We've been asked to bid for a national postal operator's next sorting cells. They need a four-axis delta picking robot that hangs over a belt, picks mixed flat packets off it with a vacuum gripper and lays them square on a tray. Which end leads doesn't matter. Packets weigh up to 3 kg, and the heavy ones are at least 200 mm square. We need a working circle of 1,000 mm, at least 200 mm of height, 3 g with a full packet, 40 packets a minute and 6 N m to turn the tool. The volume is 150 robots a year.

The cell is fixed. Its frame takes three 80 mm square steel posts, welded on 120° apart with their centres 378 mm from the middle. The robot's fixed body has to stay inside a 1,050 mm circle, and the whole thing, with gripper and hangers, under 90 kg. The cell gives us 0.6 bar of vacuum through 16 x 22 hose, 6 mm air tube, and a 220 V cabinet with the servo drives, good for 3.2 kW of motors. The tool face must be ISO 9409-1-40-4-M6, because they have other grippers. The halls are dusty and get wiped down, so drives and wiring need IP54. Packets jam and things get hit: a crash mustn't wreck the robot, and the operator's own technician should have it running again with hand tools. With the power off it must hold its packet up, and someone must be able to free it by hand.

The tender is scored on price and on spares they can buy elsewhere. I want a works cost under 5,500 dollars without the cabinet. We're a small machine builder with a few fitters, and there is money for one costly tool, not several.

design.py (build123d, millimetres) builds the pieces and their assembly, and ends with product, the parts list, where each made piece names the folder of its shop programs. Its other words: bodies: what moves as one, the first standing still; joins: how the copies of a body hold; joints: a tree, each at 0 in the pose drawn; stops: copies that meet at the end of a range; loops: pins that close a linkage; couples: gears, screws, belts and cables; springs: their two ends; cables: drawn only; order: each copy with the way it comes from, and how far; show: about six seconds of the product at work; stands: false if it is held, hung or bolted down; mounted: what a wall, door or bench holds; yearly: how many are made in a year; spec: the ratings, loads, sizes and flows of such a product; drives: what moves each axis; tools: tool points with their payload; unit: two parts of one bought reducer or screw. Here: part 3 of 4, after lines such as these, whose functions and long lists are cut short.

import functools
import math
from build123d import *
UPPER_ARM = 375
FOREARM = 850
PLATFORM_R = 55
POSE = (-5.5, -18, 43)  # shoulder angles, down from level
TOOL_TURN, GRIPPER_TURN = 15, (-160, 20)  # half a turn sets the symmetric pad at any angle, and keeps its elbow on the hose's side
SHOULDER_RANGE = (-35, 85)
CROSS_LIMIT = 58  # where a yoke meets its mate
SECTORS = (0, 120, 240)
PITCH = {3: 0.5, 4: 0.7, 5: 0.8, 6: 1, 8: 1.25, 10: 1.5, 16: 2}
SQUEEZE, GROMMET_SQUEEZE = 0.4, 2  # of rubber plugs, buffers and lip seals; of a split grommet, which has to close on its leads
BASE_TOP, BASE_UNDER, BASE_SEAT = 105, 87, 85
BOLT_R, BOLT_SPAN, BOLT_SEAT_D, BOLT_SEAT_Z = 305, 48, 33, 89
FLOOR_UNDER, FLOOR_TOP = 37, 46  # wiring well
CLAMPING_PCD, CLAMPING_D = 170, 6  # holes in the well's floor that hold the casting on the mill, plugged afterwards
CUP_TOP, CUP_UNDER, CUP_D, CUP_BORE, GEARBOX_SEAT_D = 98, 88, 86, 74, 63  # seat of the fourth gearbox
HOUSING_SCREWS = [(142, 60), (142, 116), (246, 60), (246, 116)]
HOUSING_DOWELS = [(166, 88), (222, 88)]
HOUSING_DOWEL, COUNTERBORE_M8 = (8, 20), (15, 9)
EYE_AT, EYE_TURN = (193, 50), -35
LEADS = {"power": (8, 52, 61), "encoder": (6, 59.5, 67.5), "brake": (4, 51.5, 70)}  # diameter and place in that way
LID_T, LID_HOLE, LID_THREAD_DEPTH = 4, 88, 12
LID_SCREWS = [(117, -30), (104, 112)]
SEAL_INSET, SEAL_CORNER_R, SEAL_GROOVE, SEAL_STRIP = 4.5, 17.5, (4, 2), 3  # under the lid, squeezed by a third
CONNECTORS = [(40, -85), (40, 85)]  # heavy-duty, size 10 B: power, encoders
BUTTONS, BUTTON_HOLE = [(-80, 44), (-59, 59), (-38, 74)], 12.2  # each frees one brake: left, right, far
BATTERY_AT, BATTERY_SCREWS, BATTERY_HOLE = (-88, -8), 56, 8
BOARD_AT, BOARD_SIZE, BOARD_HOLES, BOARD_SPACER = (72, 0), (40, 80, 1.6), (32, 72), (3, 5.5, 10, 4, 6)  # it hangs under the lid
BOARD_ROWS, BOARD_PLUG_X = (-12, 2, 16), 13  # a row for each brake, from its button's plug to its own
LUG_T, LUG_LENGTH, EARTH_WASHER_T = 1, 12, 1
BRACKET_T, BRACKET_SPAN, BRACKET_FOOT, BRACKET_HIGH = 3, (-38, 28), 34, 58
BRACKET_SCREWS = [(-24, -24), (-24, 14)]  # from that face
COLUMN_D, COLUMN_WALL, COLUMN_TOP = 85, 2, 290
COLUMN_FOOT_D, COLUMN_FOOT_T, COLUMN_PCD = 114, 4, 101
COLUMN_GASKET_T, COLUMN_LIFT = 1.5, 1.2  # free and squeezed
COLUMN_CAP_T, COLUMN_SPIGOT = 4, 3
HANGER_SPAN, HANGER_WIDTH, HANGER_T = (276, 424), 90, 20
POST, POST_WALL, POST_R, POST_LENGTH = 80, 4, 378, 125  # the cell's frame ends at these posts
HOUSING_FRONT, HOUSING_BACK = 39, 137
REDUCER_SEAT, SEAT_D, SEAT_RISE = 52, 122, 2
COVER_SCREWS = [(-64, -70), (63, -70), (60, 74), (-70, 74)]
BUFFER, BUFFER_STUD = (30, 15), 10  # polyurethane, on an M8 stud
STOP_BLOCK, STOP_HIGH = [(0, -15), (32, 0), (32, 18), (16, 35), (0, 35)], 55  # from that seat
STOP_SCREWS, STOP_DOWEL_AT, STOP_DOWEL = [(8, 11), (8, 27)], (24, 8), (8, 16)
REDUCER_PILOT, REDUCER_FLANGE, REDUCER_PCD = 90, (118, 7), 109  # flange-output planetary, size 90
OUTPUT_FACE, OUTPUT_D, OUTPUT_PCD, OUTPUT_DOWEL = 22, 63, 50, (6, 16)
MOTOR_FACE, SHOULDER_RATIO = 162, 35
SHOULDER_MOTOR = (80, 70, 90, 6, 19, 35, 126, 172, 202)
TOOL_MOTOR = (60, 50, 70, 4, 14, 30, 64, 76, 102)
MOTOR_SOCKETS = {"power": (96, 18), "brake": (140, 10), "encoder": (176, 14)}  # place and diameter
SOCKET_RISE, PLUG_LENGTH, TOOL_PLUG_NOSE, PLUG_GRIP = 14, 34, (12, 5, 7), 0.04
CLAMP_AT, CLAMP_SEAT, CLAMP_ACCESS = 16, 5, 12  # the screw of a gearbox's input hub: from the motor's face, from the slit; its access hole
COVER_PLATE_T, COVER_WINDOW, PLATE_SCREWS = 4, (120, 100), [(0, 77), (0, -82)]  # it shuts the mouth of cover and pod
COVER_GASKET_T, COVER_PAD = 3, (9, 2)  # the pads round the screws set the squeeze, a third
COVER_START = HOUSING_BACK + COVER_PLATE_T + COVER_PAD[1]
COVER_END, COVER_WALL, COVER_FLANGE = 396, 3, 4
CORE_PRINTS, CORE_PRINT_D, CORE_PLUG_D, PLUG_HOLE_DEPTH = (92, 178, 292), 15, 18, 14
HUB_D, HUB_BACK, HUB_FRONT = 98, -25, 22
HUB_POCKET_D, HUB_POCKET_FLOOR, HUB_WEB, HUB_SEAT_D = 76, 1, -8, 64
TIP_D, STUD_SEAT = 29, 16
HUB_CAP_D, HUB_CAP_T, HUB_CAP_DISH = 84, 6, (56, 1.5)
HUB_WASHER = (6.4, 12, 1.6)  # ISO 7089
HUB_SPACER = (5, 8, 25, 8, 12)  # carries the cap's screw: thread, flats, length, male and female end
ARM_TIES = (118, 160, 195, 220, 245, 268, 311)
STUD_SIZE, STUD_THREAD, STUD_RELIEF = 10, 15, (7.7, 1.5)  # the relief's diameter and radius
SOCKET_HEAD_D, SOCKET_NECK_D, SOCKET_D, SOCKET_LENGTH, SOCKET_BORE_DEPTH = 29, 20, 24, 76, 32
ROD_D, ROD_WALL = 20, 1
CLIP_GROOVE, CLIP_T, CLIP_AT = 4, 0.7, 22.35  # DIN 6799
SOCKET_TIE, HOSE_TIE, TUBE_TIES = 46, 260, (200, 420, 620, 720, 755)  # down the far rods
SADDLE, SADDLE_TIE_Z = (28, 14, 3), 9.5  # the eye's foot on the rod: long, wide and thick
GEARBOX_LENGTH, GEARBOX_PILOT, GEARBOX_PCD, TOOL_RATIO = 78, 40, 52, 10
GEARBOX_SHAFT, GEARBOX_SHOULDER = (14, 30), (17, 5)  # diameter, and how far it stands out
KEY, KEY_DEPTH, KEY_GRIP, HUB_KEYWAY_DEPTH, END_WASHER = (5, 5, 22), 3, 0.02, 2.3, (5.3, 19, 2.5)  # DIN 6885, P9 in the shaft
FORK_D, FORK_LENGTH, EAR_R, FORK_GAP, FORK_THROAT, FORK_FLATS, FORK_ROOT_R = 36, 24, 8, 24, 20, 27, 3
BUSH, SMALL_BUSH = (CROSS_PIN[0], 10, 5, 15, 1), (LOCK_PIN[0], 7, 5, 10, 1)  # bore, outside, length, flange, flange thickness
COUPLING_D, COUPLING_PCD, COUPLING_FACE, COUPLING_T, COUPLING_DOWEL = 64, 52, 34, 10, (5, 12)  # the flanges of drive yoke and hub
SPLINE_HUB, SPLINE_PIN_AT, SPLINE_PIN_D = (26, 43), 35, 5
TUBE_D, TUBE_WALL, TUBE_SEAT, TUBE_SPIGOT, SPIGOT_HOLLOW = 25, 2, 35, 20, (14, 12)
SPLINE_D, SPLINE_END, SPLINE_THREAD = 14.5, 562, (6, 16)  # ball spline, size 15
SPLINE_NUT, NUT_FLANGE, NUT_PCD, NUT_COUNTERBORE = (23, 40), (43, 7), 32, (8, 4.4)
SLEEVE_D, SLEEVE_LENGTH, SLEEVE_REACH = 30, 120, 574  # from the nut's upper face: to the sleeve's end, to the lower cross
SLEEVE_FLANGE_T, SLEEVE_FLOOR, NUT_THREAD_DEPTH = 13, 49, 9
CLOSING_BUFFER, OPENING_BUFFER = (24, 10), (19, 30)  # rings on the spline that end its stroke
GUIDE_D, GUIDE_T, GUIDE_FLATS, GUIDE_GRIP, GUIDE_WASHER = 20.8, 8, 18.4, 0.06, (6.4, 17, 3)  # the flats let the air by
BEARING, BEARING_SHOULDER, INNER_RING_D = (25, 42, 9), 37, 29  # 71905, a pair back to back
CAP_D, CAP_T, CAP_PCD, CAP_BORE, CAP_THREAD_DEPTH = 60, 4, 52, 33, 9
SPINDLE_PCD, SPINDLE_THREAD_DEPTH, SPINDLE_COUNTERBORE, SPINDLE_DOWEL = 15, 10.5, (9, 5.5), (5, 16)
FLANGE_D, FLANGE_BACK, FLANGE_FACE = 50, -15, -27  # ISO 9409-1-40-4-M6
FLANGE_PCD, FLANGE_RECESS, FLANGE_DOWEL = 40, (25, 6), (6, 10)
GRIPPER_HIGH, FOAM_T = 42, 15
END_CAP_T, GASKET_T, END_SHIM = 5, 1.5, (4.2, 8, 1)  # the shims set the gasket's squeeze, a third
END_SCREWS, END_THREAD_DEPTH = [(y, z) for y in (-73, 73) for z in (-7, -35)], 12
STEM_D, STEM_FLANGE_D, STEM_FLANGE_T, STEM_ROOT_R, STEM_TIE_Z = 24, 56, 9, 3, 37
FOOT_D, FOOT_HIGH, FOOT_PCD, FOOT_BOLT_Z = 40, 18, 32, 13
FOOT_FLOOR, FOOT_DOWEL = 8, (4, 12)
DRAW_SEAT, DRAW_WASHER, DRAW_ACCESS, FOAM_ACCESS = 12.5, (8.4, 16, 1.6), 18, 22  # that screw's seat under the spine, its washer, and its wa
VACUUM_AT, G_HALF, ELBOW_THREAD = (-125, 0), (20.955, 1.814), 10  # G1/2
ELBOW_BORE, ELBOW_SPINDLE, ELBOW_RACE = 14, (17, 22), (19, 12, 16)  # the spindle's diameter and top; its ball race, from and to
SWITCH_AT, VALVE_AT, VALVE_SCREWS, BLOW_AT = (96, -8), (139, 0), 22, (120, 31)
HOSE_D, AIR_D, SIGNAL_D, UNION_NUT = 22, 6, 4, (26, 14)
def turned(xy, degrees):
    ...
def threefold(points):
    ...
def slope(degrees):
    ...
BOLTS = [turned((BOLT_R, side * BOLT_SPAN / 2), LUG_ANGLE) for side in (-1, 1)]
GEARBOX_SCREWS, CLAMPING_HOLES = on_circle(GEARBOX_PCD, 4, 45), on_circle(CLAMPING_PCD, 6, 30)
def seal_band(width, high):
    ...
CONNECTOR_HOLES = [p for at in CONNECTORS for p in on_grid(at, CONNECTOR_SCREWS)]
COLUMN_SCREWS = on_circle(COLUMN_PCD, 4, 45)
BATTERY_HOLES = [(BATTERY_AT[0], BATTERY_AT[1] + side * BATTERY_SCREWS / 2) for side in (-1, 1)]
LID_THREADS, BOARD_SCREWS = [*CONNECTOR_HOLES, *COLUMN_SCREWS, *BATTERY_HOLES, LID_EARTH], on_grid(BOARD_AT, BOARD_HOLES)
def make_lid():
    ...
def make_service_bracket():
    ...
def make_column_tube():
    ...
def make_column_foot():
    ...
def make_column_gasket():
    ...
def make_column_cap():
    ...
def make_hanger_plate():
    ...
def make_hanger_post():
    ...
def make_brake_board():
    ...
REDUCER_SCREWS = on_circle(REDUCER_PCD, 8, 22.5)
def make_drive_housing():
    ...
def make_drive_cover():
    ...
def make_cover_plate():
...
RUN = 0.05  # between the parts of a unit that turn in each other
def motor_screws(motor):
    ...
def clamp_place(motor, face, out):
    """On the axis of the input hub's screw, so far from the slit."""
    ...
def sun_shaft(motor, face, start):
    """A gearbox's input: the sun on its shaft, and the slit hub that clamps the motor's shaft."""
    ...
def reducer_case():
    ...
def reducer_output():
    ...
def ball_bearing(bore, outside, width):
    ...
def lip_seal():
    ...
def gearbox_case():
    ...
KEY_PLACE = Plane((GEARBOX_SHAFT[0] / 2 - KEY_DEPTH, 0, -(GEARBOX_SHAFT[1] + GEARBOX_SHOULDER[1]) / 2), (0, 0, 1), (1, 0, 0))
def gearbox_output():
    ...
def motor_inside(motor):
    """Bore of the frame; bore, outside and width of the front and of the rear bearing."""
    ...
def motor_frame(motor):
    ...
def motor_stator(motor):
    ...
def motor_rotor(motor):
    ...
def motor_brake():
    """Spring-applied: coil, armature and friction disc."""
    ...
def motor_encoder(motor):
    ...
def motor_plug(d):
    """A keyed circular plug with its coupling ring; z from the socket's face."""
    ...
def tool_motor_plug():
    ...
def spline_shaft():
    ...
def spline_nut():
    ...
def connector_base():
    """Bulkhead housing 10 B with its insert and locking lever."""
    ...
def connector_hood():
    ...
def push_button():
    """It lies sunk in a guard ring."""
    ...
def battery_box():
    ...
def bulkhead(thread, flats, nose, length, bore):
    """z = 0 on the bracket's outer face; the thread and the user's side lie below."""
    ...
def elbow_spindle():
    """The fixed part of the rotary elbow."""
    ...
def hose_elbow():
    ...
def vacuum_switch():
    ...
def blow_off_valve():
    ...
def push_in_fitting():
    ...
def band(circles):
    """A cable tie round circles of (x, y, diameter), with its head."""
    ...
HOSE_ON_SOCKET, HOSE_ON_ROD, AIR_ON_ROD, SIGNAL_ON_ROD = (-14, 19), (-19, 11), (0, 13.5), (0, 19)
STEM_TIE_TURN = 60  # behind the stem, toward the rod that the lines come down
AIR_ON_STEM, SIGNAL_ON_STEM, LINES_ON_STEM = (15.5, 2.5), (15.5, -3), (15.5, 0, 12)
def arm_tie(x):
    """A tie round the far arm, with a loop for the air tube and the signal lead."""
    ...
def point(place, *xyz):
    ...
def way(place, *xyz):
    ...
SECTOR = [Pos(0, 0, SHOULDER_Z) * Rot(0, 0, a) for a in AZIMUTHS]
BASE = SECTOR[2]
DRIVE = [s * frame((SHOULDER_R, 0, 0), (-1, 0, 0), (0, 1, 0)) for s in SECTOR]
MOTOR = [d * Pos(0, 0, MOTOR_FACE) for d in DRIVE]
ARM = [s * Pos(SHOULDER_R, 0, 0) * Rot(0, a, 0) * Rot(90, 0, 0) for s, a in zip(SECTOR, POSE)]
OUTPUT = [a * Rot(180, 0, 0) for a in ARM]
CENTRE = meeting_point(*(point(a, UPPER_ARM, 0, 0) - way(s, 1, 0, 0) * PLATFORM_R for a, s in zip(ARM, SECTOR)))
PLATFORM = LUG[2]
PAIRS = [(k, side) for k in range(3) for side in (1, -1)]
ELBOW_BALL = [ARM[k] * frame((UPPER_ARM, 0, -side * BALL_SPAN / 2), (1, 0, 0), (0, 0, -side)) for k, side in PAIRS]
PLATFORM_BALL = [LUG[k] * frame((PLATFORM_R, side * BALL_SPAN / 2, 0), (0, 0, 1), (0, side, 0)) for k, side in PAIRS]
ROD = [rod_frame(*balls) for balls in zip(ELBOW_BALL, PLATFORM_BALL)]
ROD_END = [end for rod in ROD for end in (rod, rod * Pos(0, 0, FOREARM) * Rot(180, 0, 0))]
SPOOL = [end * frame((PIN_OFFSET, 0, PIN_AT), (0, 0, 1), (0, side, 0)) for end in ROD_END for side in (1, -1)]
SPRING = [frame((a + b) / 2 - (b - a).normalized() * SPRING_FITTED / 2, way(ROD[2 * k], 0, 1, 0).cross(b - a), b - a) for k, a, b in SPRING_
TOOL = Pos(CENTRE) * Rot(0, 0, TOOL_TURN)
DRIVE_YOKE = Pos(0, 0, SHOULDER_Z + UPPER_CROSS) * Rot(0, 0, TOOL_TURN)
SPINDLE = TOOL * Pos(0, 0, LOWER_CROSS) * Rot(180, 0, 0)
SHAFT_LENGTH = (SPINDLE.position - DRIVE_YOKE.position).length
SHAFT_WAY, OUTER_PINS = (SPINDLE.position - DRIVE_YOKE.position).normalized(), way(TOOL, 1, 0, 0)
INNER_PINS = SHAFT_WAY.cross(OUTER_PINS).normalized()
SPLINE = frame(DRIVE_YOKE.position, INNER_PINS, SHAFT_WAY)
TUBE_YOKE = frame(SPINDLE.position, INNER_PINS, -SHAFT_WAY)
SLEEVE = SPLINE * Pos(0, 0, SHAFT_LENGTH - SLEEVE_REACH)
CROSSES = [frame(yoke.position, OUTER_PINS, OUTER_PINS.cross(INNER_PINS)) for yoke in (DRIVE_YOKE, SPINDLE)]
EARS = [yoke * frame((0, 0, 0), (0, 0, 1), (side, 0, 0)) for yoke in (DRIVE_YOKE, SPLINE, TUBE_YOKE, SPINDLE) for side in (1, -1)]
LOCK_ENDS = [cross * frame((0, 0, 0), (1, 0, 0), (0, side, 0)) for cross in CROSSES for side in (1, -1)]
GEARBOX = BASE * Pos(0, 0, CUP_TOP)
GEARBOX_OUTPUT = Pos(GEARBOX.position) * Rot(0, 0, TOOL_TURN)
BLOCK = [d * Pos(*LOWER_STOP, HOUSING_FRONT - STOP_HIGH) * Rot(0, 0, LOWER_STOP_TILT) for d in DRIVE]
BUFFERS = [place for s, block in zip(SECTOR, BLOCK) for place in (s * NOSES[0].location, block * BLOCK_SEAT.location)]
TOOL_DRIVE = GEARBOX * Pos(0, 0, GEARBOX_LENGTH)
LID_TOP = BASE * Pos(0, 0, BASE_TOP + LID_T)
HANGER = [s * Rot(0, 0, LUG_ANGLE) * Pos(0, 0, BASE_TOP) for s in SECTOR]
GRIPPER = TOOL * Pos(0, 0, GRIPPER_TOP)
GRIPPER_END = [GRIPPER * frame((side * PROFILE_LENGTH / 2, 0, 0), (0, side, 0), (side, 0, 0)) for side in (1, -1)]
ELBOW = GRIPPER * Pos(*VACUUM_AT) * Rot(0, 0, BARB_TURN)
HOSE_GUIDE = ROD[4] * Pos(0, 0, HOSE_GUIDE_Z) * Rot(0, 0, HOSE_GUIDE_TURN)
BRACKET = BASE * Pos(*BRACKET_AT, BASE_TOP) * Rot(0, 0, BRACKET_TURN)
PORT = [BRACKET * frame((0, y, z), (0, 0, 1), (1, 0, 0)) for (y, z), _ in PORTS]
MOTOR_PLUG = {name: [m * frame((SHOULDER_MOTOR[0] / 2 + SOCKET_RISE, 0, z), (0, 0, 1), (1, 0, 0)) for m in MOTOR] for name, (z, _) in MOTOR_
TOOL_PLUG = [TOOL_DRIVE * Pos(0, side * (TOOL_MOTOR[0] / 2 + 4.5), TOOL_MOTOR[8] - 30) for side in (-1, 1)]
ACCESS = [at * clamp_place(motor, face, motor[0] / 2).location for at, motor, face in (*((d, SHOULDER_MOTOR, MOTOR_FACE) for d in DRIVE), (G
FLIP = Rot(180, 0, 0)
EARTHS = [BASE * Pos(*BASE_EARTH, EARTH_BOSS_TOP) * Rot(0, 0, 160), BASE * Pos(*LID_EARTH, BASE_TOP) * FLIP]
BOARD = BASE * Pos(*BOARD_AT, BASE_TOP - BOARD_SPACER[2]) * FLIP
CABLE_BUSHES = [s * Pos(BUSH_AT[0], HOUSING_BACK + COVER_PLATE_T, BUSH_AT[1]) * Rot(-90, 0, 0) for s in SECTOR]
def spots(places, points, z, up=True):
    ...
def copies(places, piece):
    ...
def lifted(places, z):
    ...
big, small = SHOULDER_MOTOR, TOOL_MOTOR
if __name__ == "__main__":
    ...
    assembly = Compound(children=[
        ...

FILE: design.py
        *copies(spots([BASE], CLAMPING_HOLES, FLOOR_UNDER, False), blanking_plug(CLAMPING_D)),  # Floor plug
        *copies(HANGER, make_hanger_plate()),  # Hanger plate
        *copies(spots(HANGER, [(POST_R, 0)], HANGER_T), make_hanger_post()),  # Hanger post
        *copies(spots(SECTOR, BOLTS, BOLT_SEAT_Z - 3, False), cap_screw(16, 70)),  # Hanger bolt
        *copies(spots(SECTOR, BOLTS, BOLT_SEAT_Z, False), tube(17, 30, 3)),  # Hanger washer
        *copies(spots(SECTOR, BOLTS, BASE_TOP + HANGER_T), lock_nut(16, 24, 14.8, 19.6)),  # Hanger nut
        *copies([p * Rot(0, 0, EYE_TURN) for p in spots(SECTOR, [EYE_AT], BASE_TOP)], eye_bolt()),  # Eye bolt
        *copies(DRIVE, make_drive_housing()),  # Drive housing
        *copies(spots(SECTOR, HOUSING_DOWELS, BASE_SEAT - HOUSING_DOWEL[1] / 2), dowel(*HOUSING_DOWEL)),  # Housing dowel
        *copies(spots(SECTOR, HOUSING_SCREWS, BASE_TOP - COUNTERBORE_M8[1]), cap_screw(8, 25)),  # Housing screw
        *copies(DRIVE, reducer_case()),  # Reducer case
        *copies(OUTPUT, reducer_output()),  # Reducer output
        *copies(DRIVE, sun_shaft(big, MOTOR_FACE, 75)),  # Reducer input
        *copies([d * Pos(0, 0, z) for d in DRIVE for z in (40 + RUN, 55 - RUN)], ball_bearing(55, 80, 13)),  # Reducer bearing
        *copies(lifted(DRIVE, 29), lip_seal()),  # Reducer seal
        *copies(spots(DRIVE, REDUCER_SCREWS, REDUCER_SEAT + REDUCER_FLANGE[1]), cap_screw(5, 20)),  # Reducer screw
        *copies(MOTOR, motor_frame(big)),  # Shoulder motor frame
        *copies(MOTOR, motor_stator(big)),  # Shoulder stator
        *copies(MOTOR, motor_rotor(big)),  # Shoulder rotor
        *copies(lifted(MOTOR, 2), ball_bearing(*motor_inside(big)[1])),  # Shoulder motor front bearing
        *copies(lifted(MOTOR, big[6]), ball_bearing(*motor_inside(big)[2])),  # Shoulder motor rear bearing
        *copies(lifted(MOTOR, big[7] - 33), motor_brake()),  # Shoulder brake
        *copies(lifted(MOTOR, big[8] - 21), motor_encoder(big)),  # Shoulder encoder
        *copies(spots(MOTOR, motor_screws(big), 10), cap_screw(6, 20)),  # Shoulder motor screw
        *copies([d * clamp_place(big, MOTOR_FACE, CLAMP_SEAT).location for d in DRIVE], cap_screw(5, 16)),  # Reducer clamp screw
        *copies(MOTOR_PLUG["power"], motor_plug(MOTOR_SOCKETS["power"][1])),  # Power plug
        *copies(MOTOR_PLUG["brake"], motor_plug(MOTOR_SOCKETS["brake"][1])),  # Brake plug
        *copies(MOTOR_PLUG["encoder"], motor_plug(MOTOR_SOCKETS["encoder"][1])),  # Encoder plug
        *copies(CABLE_BUSHES, cable_bush()),  # Cable bush
        *copies(lifted(DRIVE, HOUSING_BACK), make_cover_plate()),  # Cover plate
        *copies(spots(DRIVE, PLATE_SCREWS, HOUSING_BACK + COVER_PLATE_T), sunk_screw(4, 10)),  # Plate screw
        *copies(lifted(DRIVE, COVER_START - (COVER_PAD[1] + COVER_GASKET_T) / 2), make_cover_gasket()),  # Cover gasket
        *copies(DRIVE, make_drive_cover()),  # Drive cover
        *copies(spots(DRIVE, COVER_SCREWS, COVER_START + COVER_FLANGE), button_screw(5, 20)),  # Cover screw
        *copies(BLOCK, make_stop_block()),  # Stop block
        *copies(spots(BLOCK, [STOP_DOWEL_AT], STOP_HIGH - STOP_DOWEL[1] / 2), dowel(*STOP_DOWEL)),  # Stop dowel
        *copies(BUFFERS, stop_buffer()),  # Stop buffer
        *copies(spots(BLOCK, STOP_SCREWS, 0, False), cap_screw(8, 70)),  # Stop screw
        *copies(ARM, make_upper_arm()),  # Upper arm
        *copies([a * p.location for a in ARM for p in core_places()], blanking_plug(CORE_PLUG_D)),  # Core plug
        *copies(spots(ARM, [HUB_DOWEL], -OUTPUT_FACE - OUTPUT_DOWEL[1] / 2), dowel(*OUTPUT_DOWEL)),  # Hub dowel
        *copies(spots(ARM, HUB_SCREWS, HUB_WEB), tube(*HUB_WASHER)),  # Hub washer
        *copies(spots(ARM, HUB_SCREWS, HUB_WEB + HUB_WASHER[2]), cap_screw(6, 25)),  # Hub screw
        *copies(lifted(ARM, HUB_WEB), hex_spacer(*HUB_SPACER)),  # Hub spacer
        *copies(lifted(ARM, HUB_FRONT), make_hub_cap()),  # Hub cap
        *copies(lifted(ARM, HUB_FRONT + HUB_CAP_T - HUB_CAP_DISH[1]), button_screw(5, 20)),  # Hub cap screw
        *copies(ELBOW_BALL + PLATFORM_BALL, make_ball_stud()),  # Ball stud
        *copies(lifted(ROD, ROD_START), tube(ROD_D - 2 * ROD_WALL, ROD_D, FOREARM - 2 * ROD_START)),  # Rod tube
        *copies(ROD_END, make_socket()),  # Socket
        *copies([end * Rot(0, 90, 0) for end in ROD_END], make_liner()),  # Liner
        *copies(SPOOL[::2], make_spring_pin()),  # Spring pin
        *copies(SPOOL, make_spool()),  # Spool
        *copies(lifted(SPOOL, CLIP_AT), e_clip()),  # Spool clip
        *copies(SPRING, make_spring()),  # Spring
        PLATFORM * make_platform(),  # Platform-1
        *copies([PLATFORM * Pos(0, 0, z) for z in (-BEARING[2], 0)], tube(INNER_RING_D + 0.9, BEARING[1], BEARING[2])),  # Spindle bearing outer ring
        *copies([TOOL * Pos(0, 0, z) for z in (-BEARING[2], 0)], tube(BEARING[0], INNER_RING_D + 0.8, BEARING[2])),  # Spindle bearing inner ring
        PLATFORM * Pos(0, 0, CAP_Z) * make_bearing_cap(),  # Bearing cap-1
        *copies(spots([PLATFORM], CAP_SCREWS, CAP_Z + CAP_T), sunk_screw(3, 10)),  # Bearing cap screw
        SPINDLE * make_spindle_yoke(),  # Spindle yoke-1
        SPINDLE * Pos(*SPINDLE_PIN, SPINDLE_TIP - SPINDLE_DOWEL[1] / 2) * dowel(*SPINDLE_DOWEL),  # Spindle dowel-1
        TOOL * make_tool_flange(),  # Tool flange-1
        *copies(spots([TOOL], SPINDLE_SCREWS, RECESS_FLOOR + SPINDLE_COUNTERBORE[1], False), cap_screw(5, 30)),  # Flange screw
        GEARBOX * gearbox_case(),  # Gearbox case-1
        GEARBOX_OUTPUT * gearbox_output(),  # Gearbox output-1
        GEARBOX_OUTPUT * KEY_PLACE.location * parallel_key(*KEY),  # Gearbox key-1
        GEARBOX * sun_shaft(small, GEARBOX_LENGTH, 23),  # Gearbox input-1
        *copies(spots([BASE], GEARBOX_SCREWS, CUP_UNDER, False), cap_screw(5, 20)),  # Gearbox screw
        TOOL_DRIVE * motor_frame(small),  # Tool motor frame-1
        TOOL_DRIVE * motor_stator(small),  # Tool stator-1
        TOOL_DRIVE * motor_rotor(small),  # Tool rotor-1
        TOOL_DRIVE * Pos(0, 0, 2) * ball_bearing(*motor_inside(small)[1]),  # Tool motor front bearing-1
        TOOL_DRIVE * Pos(0, 0, small[6]) * ball_bearing(*motor_inside(small)[2]),  # Tool motor rear bearing-1
        TOOL_DRIVE * Pos(0, 0, small[8] - 21) * motor_encoder(small),  # Tool encoder-1
        *copies(spots([TOOL_DRIVE], motor_screws(small), 10), cap_screw(4, 20)),  # Tool motor screw
        GEARBOX * clamp_place(small, GEARBOX_LENGTH, CLAMP_SEAT).location * cap_screw(5, 16),  # Gearbox clamp screw-1
        *copies(ACCESS, blanking_plug(CLAMP_ACCESS)),  # Access plug
        *copies(TOOL_PLUG, tool_motor_plug()),  # Tool motor plug
        DRIVE_YOKE * make_drive_hub(),  # Drive hub-1
        DRIVE_YOKE * Pos(0, 0, WASHER_SEAT) * FLIP * tube(*END_WASHER),  # Shaft end washer-1
        DRIVE_YOKE * Pos(0, 0, WASHER_SEAT - END_WASHER[2]) * FLIP * button_screw(5, 12),  # Shaft end screw-1
        DRIVE_YOKE * Pos(*COUPLING_PIN, COUPLING_FACE - COUPLING_DOWEL[1] / 2) * dowel(*COUPLING_DOWEL),  # Coupling dowel-1
        *copies(spots([DRIVE_YOKE], COUPLING_SCREWS, FORK_FLATS, False), cap_screw(5, 16)),  # Coupling screw
        DRIVE_YOKE * make_drive_yoke(),  # Drive yoke-1
        *copies(CROSSES, make_cross()),  # Cross
        *copies(lifted(EARS[:2] + EARS[6:], FORK_GAP / 2), flanged_bush(*BUSH)),  # Ear bush
        *copies(lifted(EARS[2:6], FORK_GAP / 2), flanged_bush(*SMALL_BUSH)),  # Small ear bush
        *copies([cross * Rot(0, 90, 0) for cross in CROSSES], make_cross_pin()),  # Cross pin
        *copies(LOCK_ENDS[::2], make_lock_pin()),  # Lock pin
        *copies(lifted(LOCK_ENDS, LOCK_CLIP_AT), e_clip()),  # Lock clip
        SPLINE * make_spline_yoke(),  # Spline yoke-1
        SPLINE * SPLINE_PIN_PLACE.location * FLIP * dowel(SPLINE_PIN_D, SPLINE_HUB[0]),  # Spline pin-1
        SPLINE * spline_shaft(),  # Spline shaft-1
        SPLINE * Pos(0, 0, SPLINE_HUB[1]) * tube(SPLINE_D - SQUEEZE, *CLOSING_BUFFER),  # Closing buffer-1
        SPLINE * Pos(0, 0, SPLINE_END - GUIDE_T - OPENING_BUFFER[1]) * tube(SPLINE_D - SQUEEZE, *OPENING_BUFFER),  # Opening buffer-1
        SPLINE * Pos(0, 0, SPLINE_END - GUIDE_T) * make_spline_guide(),  # Spline guide-1
        SPLINE * Pos(0, 0, SPLINE_END) * tube(*GUIDE_WASHER),  # Guide washer-1
        SPLINE * Pos(0, 0, SPLINE_END + GUIDE_WASHER[2]) * cap_screw(6, 16),  # Guide screw-1
        SLEEVE * spline_nut(),  # Spline nut-1
        SLEEVE * make_nut_sleeve(),  # Nut sleeve-1
        *copies(spots([SLEEVE], NUT_SCREWS, NUT_COUNTERBORE[1], False), cap_screw(4, 10)),  # Nut screw
        SLEEVE * BREATHER_PLACE.location * breather(),  # Breather-1

        SLEEVE * Pos(0, 0, SLEEVE_FLOOR) * tube(TUBE_D - 2 * TUBE_WALL, TUBE_D, SLEEVE_REACH - SLEEVE_FLOOR - TUBE_SEAT),  # Shaft tube-1
        TUBE_YOKE * make_tube_yoke(),  # Tube yoke-1
        BOARD * make_brake_board(),  # Brake board-1
        *copies(spots([BASE], BOARD_SCREWS, BASE_TOP, False), hex_spacer(*BOARD_SPACER)),  # Board spacer
        *copies(spots([BASE], BOARD_SCREWS, BASE_TOP - BOARD_SPACER[2] - BOARD_SIZE[2], False), cap_screw(3, 6)),  # Board screw
        BASE * Pos(0, 0, BASE_TOP - SEAL_GROOVE[1]) * seal_band(SEAL_STRIP, SEAL_STRIP),  # Lid seal-1
        BASE * Pos(0, 0, BASE_TOP) * make_lid(),  # Lid-1
        *copies(spots([LID_TOP], threefold(LID_SCREWS), 0), button_screw(5, 12)),  # Lid screw
        *copies(spots([LID_TOP], CONNECTORS, 0), connector_base()),  # Connector base
        *copies(spots([LID_TOP], CONNECTORS, 28), connector_hood()),  # Connector hood
        *copies(spots([LID_TOP], CONNECTOR_HOLES, 4), cap_screw(4, 8)),  # Connector screw
        *copies(spots([LID_TOP], BUTTONS, 0), push_button()),  # Brake button
        *copies(spots([LID_TOP], BUTTONS, -LID_T, False), nut(12, 18, 6)),  # Button nut
        LID_TOP * Pos(*BATTERY_AT) * battery_box(),  # Battery box-1
        *copies(spots([LID_TOP], BATTERY_HOLES, 4), button_screw(4, 8)),  # Battery screw
        *copies(EARTHS, tube(4.3, 8, EARTH_WASHER_T)),  # Earth washer
        *copies(lifted(EARTHS, EARTH_WASHER_T), ring_lug()),  # Earth lug
        EARTHS[0] * Pos(0, 0, EARTH_WASHER_T + LUG_T) * cap_screw(4, 10),  # Base earth screw-1
        EARTHS[1] * Pos(0, 0, EARTH_WASHER_T + LUG_T) * cap_screw(4, 6),  # Lid earth screw-1
        LID_TOP * Pos(0, 0, (COLUMN_LIFT - COLUMN_GASKET_T) / 2) * make_column_gasket(),  # Column gasket-1
        LID_TOP * Pos(0, 0, COLUMN_LIFT) * make_column_foot(),  # Column foot-1
        LID_TOP * Pos(0, 0, COLUMN_LIFT + COLUMN_FOOT_T) * make_column_tube(),  # Column tube-1
        BASE * Pos(0, 0, COLUMN_TOP - COLUMN_CAP_T) * make_column_cap(),  # Column cap-1
        *copies(spots([LID_TOP], COLUMN_SCREWS, COLUMN_LIFT + COLUMN_FOOT_T), cap_screw(4, 10)),  # Column screw
        BRACKET * make_service_bracket(),  # Service bracket-1
        *copies(spots([BRACKET], BRACKET_SCREWS, BRACKET_T), button_screw(5, 12)),  # Bracket screw
        PORT[0] * bulkhead(20, 27, HOSE_D - 2, 30, 14),  # Vacuum bulkhead-1
        PORT[0] * Pos(0, 0, -BRACKET_T) * FLIP * nut(20, 30, 10),  # Vacuum nut-1
        PORT[1] * bulkhead(12, 15, 11, 16, 4),  # Air bulkhead-1
        PORT[2] * bulkhead(12, 15, 12, 24, 0),  # Signal bulkhead-1
        *copies([p * Pos(0, 0, -BRACKET_T) * FLIP for p in PORT[1:]], nut(12, 18, 6)),  # Bulkhead nut
        TOOL * Pos(0, 0, FLANGE_FACE) * make_gripper_stem(),  # Gripper stem-1
        TOOL * Pos(*FLANGE_PIN, FLANGE_FACE - FLANGE_DOWEL[1] / 2) * dowel(*FLANGE_DOWEL),  # Flange dowel-1
        *copies(spots([TOOL], FLANGE_SCREWS, FLANGE_FACE - STEM_FLANGE_T, False), button_screw(6, 20)),  # Stem screw
        GRIPPER * make_stem_foot(),  # Stem foot-1
        *copies(spots([GRIPPER], FOOT_DOWELS, -FOOT_DOWEL[1] / 2), dowel(*FOOT_DOWEL)),  # Foot dowel
        *copies(spots([GRIPPER], FOOT_SCREWS, FOOT_HIGH), cap_screw(4, 25)),  # Foot screw
        GRIPPER * FOOT_BOLT_PLACE.location * Pos(0, 0, STEM_FLAT - FOOT_D / 2 + 12) * cap_screw(5, 12),  # Stem bolt-1
        GRIPPER * Pos(0, 0, -DRAW_SEAT) * FLIP * tube(*DRAW_WASHER),  # Draw washer-1
        GRIPPER * Pos(0, 0, -DRAW_SEAT - DRAW_WASHER[2]) * FLIP * cap_screw(8, 40),  # Draw screw-1
        GRIPPER * Pos(0, 0, -GRIPPER_HIGH) * FLIP * sealing_plug(DRAW_ACCESS),  # Sole plug-1
        GRIPPER * make_gripper_body(),  # Gripper body-1
        *copies([GRIPPER * place.location for place in RIM_THREADS], button_screw(4, 8)),  # Rim screw
        *copies(lifted(GRIPPER_END, (END_SHIM[2] - GASKET_T) / 2), make_end_gasket()),  # End gasket
        *copies(spots(GRIPPER_END, END_SCREWS, 0), tube(*END_SHIM)),  # End shim
        *copies(lifted(GRIPPER_END, END_SHIM[2]), make_end_cap()),  # End cap
        *copies(spots(GRIPPER_END, END_SCREWS, END_SHIM[2] + END_CAP_T), button_screw(4, 16)),  # End screw
        GRIPPER * Pos(0, 0, -GRIPPER_HIGH - FOAM_T) * make_foam_pad(),  # Foam pad-1
        GRIPPER * Pos(*VACUUM_AT) * elbow_spindle(),  # Elbow spindle-1
        ELBOW * hose_elbow(),  # Hose elbow-1
        GRIPPER * Pos(*SWITCH_AT) * vacuum_switch(),  # Vacuum switch-1
        GRIPPER * Pos(*VALVE_AT) * blow_off_valve(),  # Blow-off valve-1
        *copies(spots([GRIPPER], VALVE_HOLES, 22), cap_screw(3, 30)),  # Valve screw
        GRIPPER * Pos(*BLOW_AT) * push_in_fitting(),  # Blow-off fitting-1
        ROD[4] * Pos(0, 0, SOCKET_TIE) * band([(0, 0, SOCKET_D), (*HOSE_ON_SOCKET, HOSE_D + 0.5)]),  # Socket tie-1
        ROD[4] * Pos(0, 0, HOSE_TIE) * band([(0, 0, ROD_D), (*HOSE_ON_ROD, HOSE_D + 0.5)]),  # Hose tie-1
        HOSE_GUIDE * make_hose_guide(),  # Hose guide-1
        *copies([HOSE_GUIDE * Pos(0, 0, side * SADDLE_TIE_Z) for side in (-1, 1)], band([(SADDLE[2], 0, ROD_D), (0, 0, ROD_D)])),  # Guide tie
        *copies([ROD[5] * Pos(0, 0, z) for z in TUBE_TIES], band([(0, 0, ROD_D), (0, 17.5, 8)])),  # Tube tie
        GRIPPER * Pos(0, 0, STEM_TIE_Z) * Rot(0, 0, STEM_TIE_TURN) * band([(0, 0, STEM_D), LINES_ON_STEM]),  # Stem tie-1
        ARM[2] * arm_tie(ARM_TIES[0]),  # Arm tie A-1
        ARM[2] * arm_tie(ARM_TIES[1]),  # Arm tie B-1
        ARM[2] * arm_tie(ARM_TIES[2]),  # Arm tie C-1
        ARM[2] * arm_tie(ARM_TIES[3]),  # Arm tie D-1
        ARM[2] * arm_tie(ARM_TIES[4]),  # Arm tie E-1
        ARM[2] * arm_tie(ARM_TIES[5]),  # Arm tie F-1
        ARM[2] * arm_tie(ARM_TIES[6]),  # Arm tie G-1
    ])


# ================================================================ the product
def named(piece, *numbers):
    return [f"{piece}-{n}" for n in numbers]


def share(piece, k, each=1):
    """The copies of a piece that belong to arm, rod or end k."""
    return named(piece, *range(k * each + 1, (k + 1) * each + 1))


def made(material, finish, **more):
    return {"material": material, "finish": finish, **more}


def bought(name, finish, material, grams, **more):
    return {"bought": name, "finish": finish, "material": material, "grams": grams, **more}


def thread(d, start, end, male=False, pitch=None):
    return {"male": male, "d": d, "pitch": pitch or PITCH[d], "from": list(start), "to": list(end)}


def holes(d, points, z0, z1):
    return [thread(d, (x, y, z0), (x, y, z1)) for x, y in points]


def clamp_thread(motor, face):
    return [thread(5, *(clamp_place(motor, face, out).origin for out in (-1, -11)))]


def stud(d, length, pitch=None):
    return [thread(d, (0, 0, 0), (0, 0, -length), True, pitch)]


def spacer_threads(size, _, length, male, female):
    return stud(size, male) + holes(size, [(0, 0)], length, length - female)


BLACK, WHITE, FRAME_GREY, ALU = "#101211 paint", "#f2f3f4 paint", "#c3c7bf paint", "aluminium"
CAST = "aluminium A356"  # A356-T6: 8 h at 540 C, quenched and aged 4 h at 155 C by the foundry, 165 MPa proof or more
BAR, STRONG, SHEET, POM, STEEL = "aluminium 6061-T6", "aluminium 7075-T6", "aluminium 5052-H32", "acetal (POM)", "steel"
REDUCER = "planetary reducer size 90, two stages, 35:1, flange output, 140 N m, 250 N m peak"
SERVO = "AC servo motor 80 frame, 220 V 1000 W, 3.18 N m, with 24 V brake of 3.2 N m, and an absolute encoder that also reports the thermal protector"
TOOL_GEAR = "planetary gearbox size 60, 10:1, keyed shaft 14, 16 N m, 26 N m peak"
TOOL_SERVO = "AC servo motor 60 frame, 220 V 200 W, 0.64 N m, with an absolute encoder that also reports the thermal protector"
BALL_SPLINE = "ball spline size 15, three tracks, 30 N m, with flanged and sealed nut, shaft 535 long, one end cross-drilled and one tapped"
ROTARY_ELBOW = "rotary hose elbow G1/2 on a ball bearing, with vacuum seal, O-ring and union nut, for hose 16 x 22"
SPINDLE_BEARING = "angular contact ball bearing 71905, 25 x 42 x 9, sealed, matched for back to back"

MADE = {
    "Base": made(CAST, BLACK),
    "Drive housing": made(CAST, BLACK),
    "Drive cover": made("ABS", "#f2f3f4 plastic"),
    "Cover plate": made(SHEET, WHITE),
    "Cover gasket": made("foam", "black foam"),
    "Stop block": made(BAR, BLACK),
    "Upper arm": made(CAST, BLACK, threads=holes(STUD_SIZE, [(UPPER_ARM, 0)], STUD_SEAT, -STUD_SEAT)),
    "Hub cap": made(POM, "black plastic"),
    "Ball stud": made("stainless steel 420", "stainless steel", threads=[thread(STUD_SIZE, (0, 0, THREAD_START), (0, 0, STUD_END), True)]),
    "Socket": made(BAR, BLACK),
    "Liner": made(POM, "white plastic"),
    "Spring pin": made("stainless steel 303", "stainless steel"),
    "Spool": made(POM, "white plastic"),
    "Spring": made("stainless steel 304", "stainless steel"),
    "Hose guide": made("PA12", "black plastic"),
    "Platform": made(BAR, ALU, threads=[thread(STUD_SIZE, (*turned((PLATFORM_R, STUD_SEAT), a), 0), (*turned((PLATFORM_R, -STUD_SEAT), a), 0)) for a in SECTORS]),
    "Bearing cap": made(BAR, ALU),
    "Spindle yoke": made(STRONG, ALU),
    "Tool flange": made(STRONG, ALU),
    "Drive hub": made("steel C45", "blackened steel"),
    "Drive yoke": made(STRONG, ALU),
    "Spline yoke": made(STRONG, ALU),
    "Tube yoke": made(STRONG, ALU),
    "Cross": made(STRONG, ALU),
    "Cross pin": made("stainless steel 420", "stainless steel"),
    "Lock pin": made("stainless steel 420", "stainless steel"),
    "Spline guide": made(POM, "white plastic"),
    "Nut sleeve": made(BAR, BLACK),
    "Brake board": made("FR4", "green plastic"),
    "Lid": made(SHEET, BLACK),
    "Column gasket": made("rubber EPDM", "black rubber"),
    "Column foot": made(SHEET, WHITE),
    "Column tube": made(BAR, WHITE),
    "Column cap": made(BAR, WHITE),
    "Service bracket": made(SHEET, BLACK),
    "Hanger plate": made("mild steel S235", FRAME_GREY),
    "Hanger post": made("mild steel S235", FRAME_GREY),
    "Gripper stem": made(BAR, ALU),
    "Stem foot": made(BAR, ALU),
    "Gripper body": made("aluminium 6063-T6", ALU),
    "End cap": made(SHEET, ALU),
    "End gasket": made("foam", "black foam"),
    "Foam pad": made("foam", "dark grey foam"),
}
STANDARD = {
    "Hanger bolt": "ISO4762 M16x70", "Hanger washer": "ISO7089 M16", "Hanger nut": "ISO7040 M16", "Housing dowel": "ISO2338 8x20", "Housing screw": "ISO4762 M8x25",
    "Reducer screw": "ISO4762 M5x20", "Shoulder motor screw": "ISO4762 M6x20", "Plate screw": "ISO10642 M4x10", "Cover screw": "ISO7380 M5x20", "Stop dowel": "ISO2338 8x16",
    "Stop screw": "ISO4762 M8x70", "Hub dowel": "ISO2338 6x16", "Hub washer": "ISO7089 M6", "Hub screw": "ISO4762 M6x25", "Hub cap screw": "ISO7380 M5x20",
    "Spool clip": "DIN6799 4", "Base earth screw": "ISO4762 M4x10", "Lid earth screw": "ISO4762 M4x6", "Bearing cap screw": "ISO10642 M3x10", "Spindle dowel": "ISO2338 5x16",
    "Flange screw": "ISO4762 M5x30", "Gearbox screw": "ISO4762 M5x20", "Tool motor screw": "ISO4762 M4x20", "Shaft end screw": "ISO7380 M5x12", "Coupling dowel": "ISO2338 5x12",
    "Coupling screw": "ISO4762 M5x16", "Lock clip": "DIN6799 4", "Spline pin": "ISO2338 5x26", "Guide screw": "ISO4762 M6x16", "Nut screw": "ISO4762 M4x10",
    "Board screw": "ISO4762 M3x6", "Lid screw": "ISO7380 M5x12", "Connector screw": "ISO4762 M4x8", "Button nut": "ISO4035 M12x1", "Battery screw": "ISO7380 M4x8",
    "Column screw": "ISO4762 M4x10", "Bracket screw": "ISO7380 M5x12", "Vacuum nut": "ISO4035 M20x1.5", "Bulkhead nut": "ISO4035 M12x1", "Flange dowel": "ISO2338 6x10",
    "Stem screw": "ISO7380 M6x20", "Foot dowel": "ISO2338 4x12", "Foot screw": "ISO4762 M4x25", "Stem bolt": "ISO4762 M5x12", "Rim screw": "ISO7380 M4x8",
    "End screw": "ISO7380 M4x16", "Valve screw": "ISO4762 M3x30", "Reducer clamp screw": "ISO4762 M5x16", "Gearbox clamp screw": "ISO4762 M5x16",
    "Draw screw": "ISO4762 M8x40", "Draw washer": "ISO7089 M8",
}
UNITS = {
    "Eye bolt": bought("eye bolt DIN 580 M8", "zinc steel", STEEL, 55, threads=stud(8, 13)),
    "Reducer case": bought(REDUCER, STEEL, STEEL, 2000, threads=holes(6, motor_screws(SHOULDER_MOTOR), MOTOR_FACE, MOTOR_FACE - 16)),
    "Reducer output": bought(REDUCER, STEEL, STEEL, 1300, threads=holes(6, HUB_SCREWS, OUTPUT_FACE, OUTPUT_FACE + 14)),
    "Reducer input": bought(REDUCER, STEEL, STEEL, 220, threads=clamp_thread(SHOULDER_MOTOR, MOTOR_FACE)),
    "Reducer bearing": bought(REDUCER, STEEL, STEEL, 180),
    "Reducer seal": bought(REDUCER, "black rubber", "rubber NBR", 20),
    "Shoulder motor frame": bought(SERVO, "dark grey paint", ALU, 950),
    "Shoulder stator": bought(SERVO, "copper", STEEL, 1500),
    "Shoulder rotor": bought(SERVO, STEEL, STEEL, 950),
    "Shoulder motor front bearing": bought(SERVO, STEEL, STEEL, 105),
    "Shoulder motor rear bearing": bought(SERVO, STEEL, STEEL, 45),
    "Shoulder brake": bought(SERVO, "blackened steel", STEEL, 550),
    "Shoulder encoder": bought(SERVO, "green plastic", "PBT-GF30", 50),
    "Power plug": bought("keyed circular plug, 4 poles, 250 V 20 A", "orange plastic", "PA6", 45),
    "Brake plug": bought("keyed circular plug, 2 poles, 24 V 5 A", "black plastic", "PA6", 15),
    "Encoder plug": bought("keyed circular plug, 7 poles, shielded", "zinc", "zinc", 35),
    "Cable bush": bought("split sealing grommet 30 x 16, for leads of 8, 6 and 4", "black rubber", "rubber EPDM", 13),
    "Lid seal": bought("self-adhesive closed-cell EPDM foam strip 3 x 3, 850 long", "black foam", "foam", 2),
    "Floor plug": bought("rubber blanking plug 6", "black rubber", "rubber EPDM", 0.2),
    "Earth lug": bought("crimp ring terminal M4, 2.5 mm2", "tin", "copper", 1),
    "Earth washer": bought("serrated lock washer DIN 6798 A 4.3", "zinc steel", STEEL, 0.2),
    "Hub spacer": bought("hexagon spacer M5 x 25, male and female", "zinc steel", STEEL, 10, threads=spacer_threads(*HUB_SPACER)),
    "Board spacer": bought("hexagon spacer M3 x 10, male and female", "nickel", "brass", 2, threads=spacer_threads(*BOARD_SPACER)),
    "Spindle bearing outer ring": bought(SPINDLE_BEARING, STEEL, STEEL, 28),
    "Spindle bearing inner ring": bought(SPINDLE_BEARING, STEEL, STEEL, 17),
    "End shim": bought("shim ring DIN 988 4 x 8 x 1", STEEL, STEEL, 0.3),
    "Core plug": bought("rubber blanking plug 18", "black rubber", "rubber EPDM", 1),
    "Sole plug": bought("flanged rubber sealing plug 18", "black rubber", "rubber EPDM", 1.5),
    "Access plug": bought("rubber blanking plug 12", "black rubber", "rubber EPDM", 0.5),
    "Stop buffer": bought("polyurethane stop buffer 30 x 15, 90 Shore A, on a steel plate with stud M8", "black rubber", "rubber", 25, threads=stud(8, BUFFER_STUD)),
    "Closing buffer": bought("polyurethane buffer ring 14 x 24 x 10, 90 Shore A", "black rubber", "rubber", 4),
    "Opening buffer": bought("polyurethane spring 14 x 19 x 30, 90 Shore A", "black rubber", "rubber", 5),
    "Guide washer": bought("heavy washer DIN 7349 6.4 x 17 x 3", "zinc steel", STEEL, 5),
    "Breather": bought("sintered breather plug M5", "brass", "brass", 2, threads=stud(5, 3)),
    "Rod tube": bought("carbon fibre tube 20 x 18, 758 long", BLACK, "carbon fibre", 70),
    "Shaft tube": bought("carbon fibre torque tube 25 x 21, wound at 45 degrees both ways, 490 long", BLACK, "carbon fibre", 110),
    "Gearbox key": bought("parallel key DIN 6885 A 5x5x22", STEEL, STEEL, 4),
    "Shaft end washer": bought("hardened shaft end washer 5.3 x 19 x 2.5", "blackened steel", STEEL, 5),
    "Gearbox case": bought(TOOL_GEAR, STEEL, STEEL, 620, threads=holes(5, GEARBOX_SCREWS, 0, 11) + holes(4, motor_screws(TOOL_MOTOR), GEARBOX_LENGTH, GEARBOX_LENGTH - 16)),
    "Gearbox output": bought(TOOL_GEAR, STEEL, STEEL, 190, threads=holes(5, [(0, 0)], -GEARBOX_SHAFT[1], 12 - GEARBOX_SHAFT[1])),
    "Gearbox input": bought(TOOL_GEAR, STEEL, STEEL, 110, threads=clamp_thread(TOOL_MOTOR, GEARBOX_LENGTH)),
    "Tool motor frame": bought(TOOL_SERVO, "dark grey paint", ALU, 270),
    "Tool stator": bought(TOOL_SERVO, "copper", STEEL, 400),
    "Tool rotor": bought(TOOL_SERVO, STEEL, STEEL, 250),
    "Tool motor front bearing": bought(TOOL_SERVO, STEEL, STEEL, 30),
    "Tool motor rear bearing": bought(TOOL_SERVO, STEEL, STEEL, 19),
    "Tool encoder": bought(TOOL_SERVO, "green plastic", "PBT-GF30", 35),
    "Tool motor plug": bought("keyed flat servo plug, 250 V 5 A", "black plastic", "PA6", 6),
    "Ear bush": bought("flanged plain bearing 8 x 10 x 6, fibre-filled and self-lubricating, 80 MPa", "dark grey plastic", "PA6-GF30", 0.4),
    "Small ear bush": bought("flanged plain bearing 5 x 7 x 6, fibre-filled and self-lubricating, 80 MPa", "dark grey plastic", "PA6-GF30", 0.2),
    "Spline shaft": bought(BALL_SPLINE, "blackened steel", STEEL, 650, threads=holes(SPLINE_THREAD[0], [(0, 0)], SPLINE_END, SPLINE_END - SPLINE_THREAD[1])),
    "Spline nut": bought(BALL_SPLINE, "blackened steel", STEEL, 110),
    "Connector base": bought("heavy-duty connector 10 B, bulkhead housing with its gasket and a coded insert of 18 poles and earth, 500 V 16 A", "light grey paint", ALU, 170),
    "Connector hood": bought("heavy-duty connector 10 B, top-entry hood with coded insert and gland", "light grey paint", ALU, 210),
    "Brake button": bought("momentary push button 12 mm with guard ring and seal, 24 V 3 A", "stainless steel", "stainless steel 304", 16, threads=stud(12, 14, 1)),
    "Battery box": bought("encoder battery box with hatch, gasket and lead neck, primary cell 3.6 V", "black plastic", "ABS", 30),
    "Vacuum bulkhead": bought("bulkhead hose nipple M20 with union nut, for hose 16 x 22", "nickel", "brass", 85, threads=stud(20, 16, 1.5)),
    "Air bulkhead": bought("push-in bulkhead union 6, M12", "nickel", "brass", 20, threads=stud(12, 16, 1)),
    "Signal bulkhead": bought("M12 feed-through socket with plug, 5 poles, 24 V 4 A", "nickel", "brass", 25, threads=stud(12, 16, 1)),
    "Elbow spindle": bought(ROTARY_ELBOW, "nickel", "brass", 45, threads=stud(G_HALF[0], ELBOW_THREAD, G_HALF[1])),
    "Hose elbow": bought(ROTARY_ELBOW, "nickel", ALU, 55),
    "Vacuum switch": bought("digital vacuum switch 24 V, M5 port with gasket", "light grey plastic", "PBT-GF30", 40, threads=stud(5, 5)),
    "Blow-off valve": bought("solenoid valve 2/2, 24 V 2 W, with push-in fittings 6", ALU, ALU, 75),
    "Blow-off fitting": bought("push-in fitting M5 to 6, with gasket", "nickel", "brass", 6, threads=stud(5, 5)),
    "Hose tie": bought("cable tie 4.8 x 200, black", "black plastic", "PA6", 1),
    "Socket tie": bought("cable tie 4.8 x 200, black", "black plastic", "PA6", 1),
    "Guide tie": bought("cable tie 4.8 x 120, black", "black plastic", "PA6", 1),
    "Tube tie": bought("cable tie 4.8 x 120", "white plastic", "PA6", 1),
    "Stem tie": bought("cable tie 4.8 x 120", "white plastic", "PA6", 1),
    **{f"Arm tie {letter}": bought("cable tie 4.8 x 300", "#b8bcb8 plastic", "PA6", 2) for letter in "ABCDEFG"},
}
PIECES = {
    **{name: {"folder": name.lower().replace(" ", "_"), **more} for name, more in MADE.items()},
    **{name: {"bought": size} for name, size in STANDARD.items()},
    **UNITS,
    **{name: {"bought": STANDARD[name], "finish": "zinc steel"} for name in ("Hanger bolt", "Cover screw", "Stem screw", "Stem bolt", "Rim screw", "End screw")},
}

SIDES = ("left", "right", "far")
RODS = [f"{SIDES[k]} rod {'a' if side > 0 else 'b'}" for k, side in PAIRS]
SHOULDER_MOTOR_PARTS = ("Shoulder motor frame", "Shoulder stator", "Shoulder rotor", "Shoulder motor front bearing", "Shoulder motor rear bearing", "Shoulder brake", "Shoulder encoder")
TOOL_MOTOR_PARTS = [f"Tool {part}-1" for part in ("motor frame", "stator", "rotor", "motor front bearing", "motor rear bearing", "encoder")]
ARM_TIE_COPIES = [f"Arm tie {letter}-1" for letter in "ABCDEFG"]
GUIDE_TIE_COPIES, TUBE_TIE_COPIES = share("Guide tie", 0, 2), share("Tube tie", 0, len(TUBE_TIES))
HOSE_TIE_COPIES = ["Socket tie-1", "Hose tie-1", *GUIDE_TIE_COPIES]


def ones(*pieces):
    return [f"{piece}-1" for piece in pieces]


def shares(k, *pieces):
    return [copy for piece, each in pieces for copy in share(piece, k, each)]


YOKES = ones("Drive yoke", "Spline yoke", "Tube yoke", "Spindle yoke")
EAR_BUSHES = [share("Ear bush", 0, 2), share("Small ear bush", 0, 2), share("Small ear bush", 1, 2), share("Ear bush", 1, 2)]
BODIES = {
    "base": ["Base-1"],
    **{f"{side} arm": shares(k, ("Upper arm", 1), ("Reducer output", 1), ("Core plug", 3), ("Hub dowel", 1), ("Hub washer", 7), ("Hub screw", 7), ("Hub spacer", 1), ("Hub cap", 1), ("Hub cap screw", 1), ("Ball stud", 2)) + (ARM_TIE_COPIES if side == "far" else []) for k, side in enumerate(SIDES)},
    **{f"{side} rotor": shares(k, ("Shoulder rotor", 1), ("Reducer input", 1), ("Reducer clamp screw", 1)) for k, side in enumerate(SIDES)},
    **{rod: shares(n, ("Rod tube", 1), ("Socket", 2), ("Liner", 2), ("Spring pin", 2), ("Spool", 4), ("Spool clip", 4)) + ([] if n % 2 else share("Spring", n // 2, 4)) + {4: ["Hose guide-1", *HOSE_TIE_COPIES], 5: TUBE_TIE_COPIES}.get(n, []) for n, rod in enumerate(RODS)},
    "platform": ones("Platform", "Bearing cap") + share("Ball stud", 1, 6) + shares(0, ("Spindle bearing outer ring", 2), ("Bearing cap screw", 3)),
    "tool": ones("Spindle yoke", "Spindle dowel", "Tool flange", "Gripper stem", "Flange dowel", "Stem foot", "Stem bolt", "Draw washer", "Draw screw", "Sole plug", "Stem tie", "Gripper body", "Foam pad", "Elbow spindle", "Vacuum switch", "Blow-off valve", "Blow-off fitting")
    + EAR_BUSHES[3] + shares(0, ("Spindle bearing inner ring", 2), ("Flange screw", 3), ("Stem screw", 4), ("Foot dowel", 2), ("Foot screw", 4), ("Rim screw", 3), ("End gasket", 2), ("End shim", 8), ("End cap", 2), ("End screw", 8), ("Valve screw", 2)),
    "hose elbow": ["Hose elbow-1"],
    "tool rotor": ones("Tool rotor", "Gearbox input", "Gearbox clamp screw"),
    "drive yoke": ones("Drive yoke", "Gearbox output", "Gearbox key", "Drive hub", "Shaft end washer", "Shaft end screw", "Coupling dowel") + share("Coupling screw", 0, 4) + EAR_BUSHES[0],
    "spline": ones("Spline yoke", "Spline pin", "Spline shaft", "Closing buffer", "Opening buffer", "Spline guide", "Guide washer", "Guide screw") + EAR_BUSHES[1],
    "shaft tube": ones("Shaft tube", "Spline nut", "Nut sleeve", "Breather", "Tube yoke") + share("Nut screw", 0, 4) + EAR_BUSHES[2],
    **{f"{end} cross": shares(n, ("Cross", 1), ("Cross pin", 1), ("Lock pin", 1), ("Lock clip", 2)) for n, end in enumerate(("upper", "lower"))},
}


def joined(how, others, to):
    return [[other, to, how] for other in others]


JOINS = [
    *(join for k in range(3) for join in (
        [f"Hanger post-{k + 1}", f"Hanger plate-{k + 1}", "weld"],  # fillet weld
        *joined("press", shares(k, ("Housing dowel", 2), ("Stop dowel", 1)), f"Drive housing-{k + 1}"),
        *joined("press", shares(k, ("Cable bush", 1), ("Floor plug", 2)), "Base-1"),
        [f"Hub dowel-{k + 1}", f"Reducer output-{k + 1}", "press"],
        [f"Reducer input-{k + 1}", f"Shoulder rotor-{k + 1}", "clamp"],
        [f"Access plug-{k + 1}", f"Reducer case-{k + 1}", "press"],
        *joined("press", shares(k, ("Power plug", 1), ("Brake plug", 1), ("Encoder plug", 1)), f"Shoulder motor frame-{k + 1}"),  # plugged in, and locked by a screw ring
        *joined("press", share("Core plug", k, 3), f"Upper arm-{k + 1}"),
    )),
    *(join for n in range(12) for join in (
        [f"Socket-{n + 1}", f"Rod tube-{n // 2 + 1}", "glue"],  # epoxy, in a length jig
        *joined("press", shares(n, ("Liner", 1), ("Spring pin", 1)), f"Socket-{n + 1}"),  # in use the ball keeps the liner seated
    )),
    *(join for bushes, yoke in zip(EAR_BUSHES, YOKES) for join in joined("press", bushes, yoke)),
    *([f"Lock pin-{n}", f"Cross-{n}", "press"] for n in (1, 2)),
    ["Gearbox input-1", "Tool rotor-1", "clamp"],
    ["Access plug-4", "Gearbox case-1", "press"],
    ["Gearbox key-1", "Gearbox output-1", "press"],
    ["Coupling dowel-1", "Drive hub-1", "press"],
    *joined("press", ones("Spline yoke", "Spline shaft"), "Spline pin-1"),
    *joined("glue", ones("Nut sleeve", "Tube yoke"), "Shaft tube-1"),  # epoxy, with the two forks in phase
    *joined("press", ones("Closing buffer", "Opening buffer", "Spline guide"), "Spline shaft-1"),
    ["Lid seal-1", "Base-1", "glue"],
    *joined("press", share("Spindle bearing inner ring", 0, 2), "Tool flange-1"),
    ["Spindle dowel-1", "Spindle yoke-1", "press"],
    *joined("press", share("Spindle bearing outer ring", 0, 2), "Platform-1"),
    ["Flange dowel-1", "Gripper stem-1", "press"],
    *joined("press", share("Foot dowel", 0, 2), "Gripper body-1"),
    ["Foam pad-1", "Gripper body-1", "glue"],
    ["Sole plug-1", "Gripper body-1", "press"],
    *joined("weld", ones("Column foot", "Column cap"), "Column tube-1"),  # TIG, dressed flush
    *joined("press", share("Tool motor plug", 0, 2), "Tool motor frame-1"),  # plugged in, and latched
    *([f"Connector hood-{n}", f"Connector base-{n}", "press"] for n in (1, 2)),  # plugged in, and locked by the lever
    *joined("tie", ARM_TIE_COPIES, "Upper arm-3"),
    ["Socket tie-1", "Socket-9", "tie"],
    *joined("tie", HOSE_TIE_COPIES[1:], "Rod tube-5"),
    *joined("tie", GUIDE_TIE_COPIES, "Hose guide-1"),
    *joined("tie", TUBE_TIE_COPIES, "Rod tube-6"),
    ["Stem tie-1", "Gripper stem-1", "tie"],
]


def joint(name, kind, on, moves, at, axis, **more):
    return {"name": name, "type": kind, "on": on, "moves": moves, "at": at, "axis": axis, **more}


def cross_range(drawn):
    return [-CROSS_LIMIT - drawn, CROSS_LIMIT - drawn]


Z = Vector(0, 0, 1)
SHAFT_SHORTEST = SLEEVE_REACH + SPLINE_HUB[1] + CLOSING_BUFFER[1]
SHAFT_LONGEST = SLEEVE_REACH + SPLINE_END - GUIDE_T - OPENING_BUFFER[1] - SPLINE_NUT[1]
OUTER_BEND = (-Z).get_signed_angle(SHAFT_WAY - OUTER_PINS * SHAFT_WAY.dot(OUTER_PINS), OUTER_PINS)
INNER_BEND = math.degrees(math.asin(SHAFT_WAY.dot(OUTER_PINS)))
# The shoulders' ranges serve a working cylinder of 1000 by 250, from 650 below them; the controller keeps the platform in it, as not every mix of angles is free.
# The cylinder asks 635 to 1016 of the shaft's 627 to 1058, 38 of the crosses' 58 degrees, and 36 of the balls' 40. Beyond it the shaft meets its buffers, or a socket jumps off.
JOINTS = [
    *(joint(f"{side} shoulder", "hinge", "base", f"{side} arm", point(DRIVE[k], 0, 0, 54), way(DRIVE[k], 0, 0, 1), range=[a - POSE[k] for a in SHOULDER_RANGE]) for k, side in enumerate(SIDES)),
    *(joint(f"{side} motor", "hinge", "base", f"{side} rotor", point(MOTOR[k], 0, 0, 9), way(MOTOR[k], 0, 0, 1)) for k, side in enumerate(SIDES)),
    *(joint(f"{rod} elbow", "ball", f"{SIDES[n // 2]} arm", rod, ELBOW_BALL[n].position, way(SECTOR[n // 2], 0, 1, 0)) for n, rod in enumerate(RODS)),
    joint("wrist", "ball", RODS[4], "platform", PLATFORM_BALL[4].position, way(SECTOR[2], 0, 1, 0)),
    joint("spindle", "hinge", "platform", "tool", CENTRE, Z),
    joint("hose swivel", "hinge", "tool", "hose elbow", point(ELBOW, 0, 0, sum(ELBOW_RACE[1:]) / 2), Z),
    joint("tool turn", "hinge", "base", "drive yoke", GEARBOX.position, Z, range=[-360 - TOOL_TURN, 360 - TOOL_TURN]),  # the axis's own; with this gripper's hoses the controller keeps to GRIPPER_TURN
    joint("tool motor", "hinge", "base", "tool rotor", point(TOOL_DRIVE, 0, 0, 6), Z),
    joint("upper cross a", "hinge", "drive yoke", "upper cross", DRIVE_YOKE.position, OUTER_PINS, range=cross_range(OUTER_BEND)),
    joint("upper cross b", "hinge", "upper cross", "spline", DRIVE_YOKE.position, INNER_PINS, range=cross_range(INNER_BEND)),
    joint("telescope", "slide", "spline", "shaft tube", point(SLEEVE, 0, 0, SPLINE_NUT[1] / 2), SHAFT_WAY, range=[SHAFT_SHORTEST - SHAFT_LENGTH, SHAFT_LONGEST - SHAFT_LENGTH]),
    joint("lower cross b", "hinge", "shaft tube", "lower cross", SPINDLE.position, INNER_PINS, range=cross_range(-INNER_BEND)),
]
LOOPS = [
    *({"between": [rod, "platform"], "type": "ball", "at": PLATFORM_BALL[n].position, "axis": way(SECTOR[n // 2], 0, 1, 0)} for n, rod in enumerate(RODS) if n != 4),
    *({"between": ["lower cross", "tool"], "at": point(ear, 0, 0, (FORK_GAP + BUSH[2]) / 2), "axis": OUTER_PINS} for ear in EARS[6:]),
]


# ---------------------------------------------------------------- cables and hoses
def via(body, place, at, heading):
    return [body, point(place, *at), way(place, *heading)]


def bent(body, corners, radius):
    """A fixed run through corners, each rounded to the radius."""
    through = [[body, corners[0], (corners[1] - corners[0]).normalized()]]
    for a, b, c in zip(corners, corners[1:], corners[2:]):
        before, after = (b - a).normalized(), (c - b).normalized()
        reach = radius * slope(before.get_angle(after) / 2)
        through += [[body, b - before * reach, before], [body, b + after * reach, after]]
    return [*through, [body, corners[-1], (corners[-1] - corners[-2]).normalized()]]


def cable(d, finish, through):
    return {"d": d, "finish": finish, "through": through}


def in_base(*corners):
    return [point(BASE, *c) for c in corners]


INSERT_Z, BOARD_PLUG_Z, FLOOR_RUN = BASE_TOP + LID_T - 10, BASE_TOP - BOARD_SPACER[2] - BOARD_SIZE[2] - 6, FLOOR_TOP + 3
BUTTON_PLUGS, BRAKE_PLUGS = ([(side * BOARD_PLUG_X, y) for y in BOARD_ROWS] for side in (-1, 1))


def up_to_insert(x, y, z):
    return in_base((x, y, z), (x, y, INSERT_Z))


def up_to_board(plug, z):
    x, y = BOARD_AT[0] + plug[0], BOARD_AT[1] - plug[1]
    return in_base((x, y, z), (x, y, BOARD_PLUG_Z))


SHEATHS = {"power": "orange rubber", "encoder": "green rubber", "brake": "black rubber"}
WELL_RUNS = {  # how far each lead runs straight into the well, and its way on
    "power": [(100, in_base((-45, -55, 61)) + up_to_insert(28, -76, 61)), (86, None), (-74, None)],
    "encoder": [(82, in_base((-35, 62, 67.5)) + up_to_insert(24, 78, 67.5)), (112, in_base((71, -84, 78), (70, -50, 64)) + up_to_insert(65, 76, 64)), (92, None)],
    "brake": [
        (104, in_base((-40, -50, 76), (30, -50, 76), (60, -52, 86), (95, -50, 82), (93, -6, 72)) + up_to_board(BRAKE_PLUGS[0], 72)),
        (117, in_base((88, -70, 66), (90, -20, 62)) + up_to_board(BRAKE_PLUGS[1], 62)),
        (116, in_base((46, 90, 78), (60, 58, 80), (79, 42, 66), (77, -2, 66)) + up_to_board(BRAKE_PLUGS[2], 66)),
    ],
}


def motor_lead(kind, k):
    d, r, z = LEADS[kind]
    straight, rest = WELL_RUNS[kind][k]
    plug = point(MOTOR_PLUG[kind][k], 0, 0, PLUG_LENGTH)
    pod = [point(SECTOR[k], *c) for c in ((r, MOTOR_FACE + MOTOR_SOCKETS[kind][0], 0), (r, 152, z), (r, straight, z))]
    return cable(d, SHEATHS[kind], bent("base", [plug, *pod, *(rest or [point(SECTOR[k], r, straight, INSERT_Z)])], 3.1 * d))

def tool_lead(side, kind):
    down = in_base((0, side * 35.5, CUP_TOP + GEARBOX_LENGTH + TOOL_MOTOR[8] - 44), (0, side * 35.5, 108), (0, side * 60, 75))
    return cable(6, SHEATHS[kind], bent("base", down + up_to_insert(16, side * 96, 75), 18.5))


def thin_lead(finish, corners):
    return cable(3, finish, bent("base", corners, 9.5))


def button_leads(k):
    """Two wires side by side, to the board and back."""
    lane = 52 + 4 * k
    run = in_base((*BUTTONS[k], BASE_TOP + LID_T - 24), (*BUTTONS[k], FLOOR_RUN), (0, lane, FLOOR_RUN), (59 + 13 * k, lane, FLOOR_RUN)) + up_to_board(BUTTON_PLUGS[k], FLOOR_RUN)
    apart = way(BASE, 1, 1, 0) * 0.85
    shifts = [apart, *[apart + Z * 0.8] * (len(run) - 2), apart]
    return [cable(1.5, finish, bent("base", [p + s * side for p, s in zip(run, shifts)], 9.5)) for side, finish in ((-1, "blue rubber"), (1, "brown rubber"))]
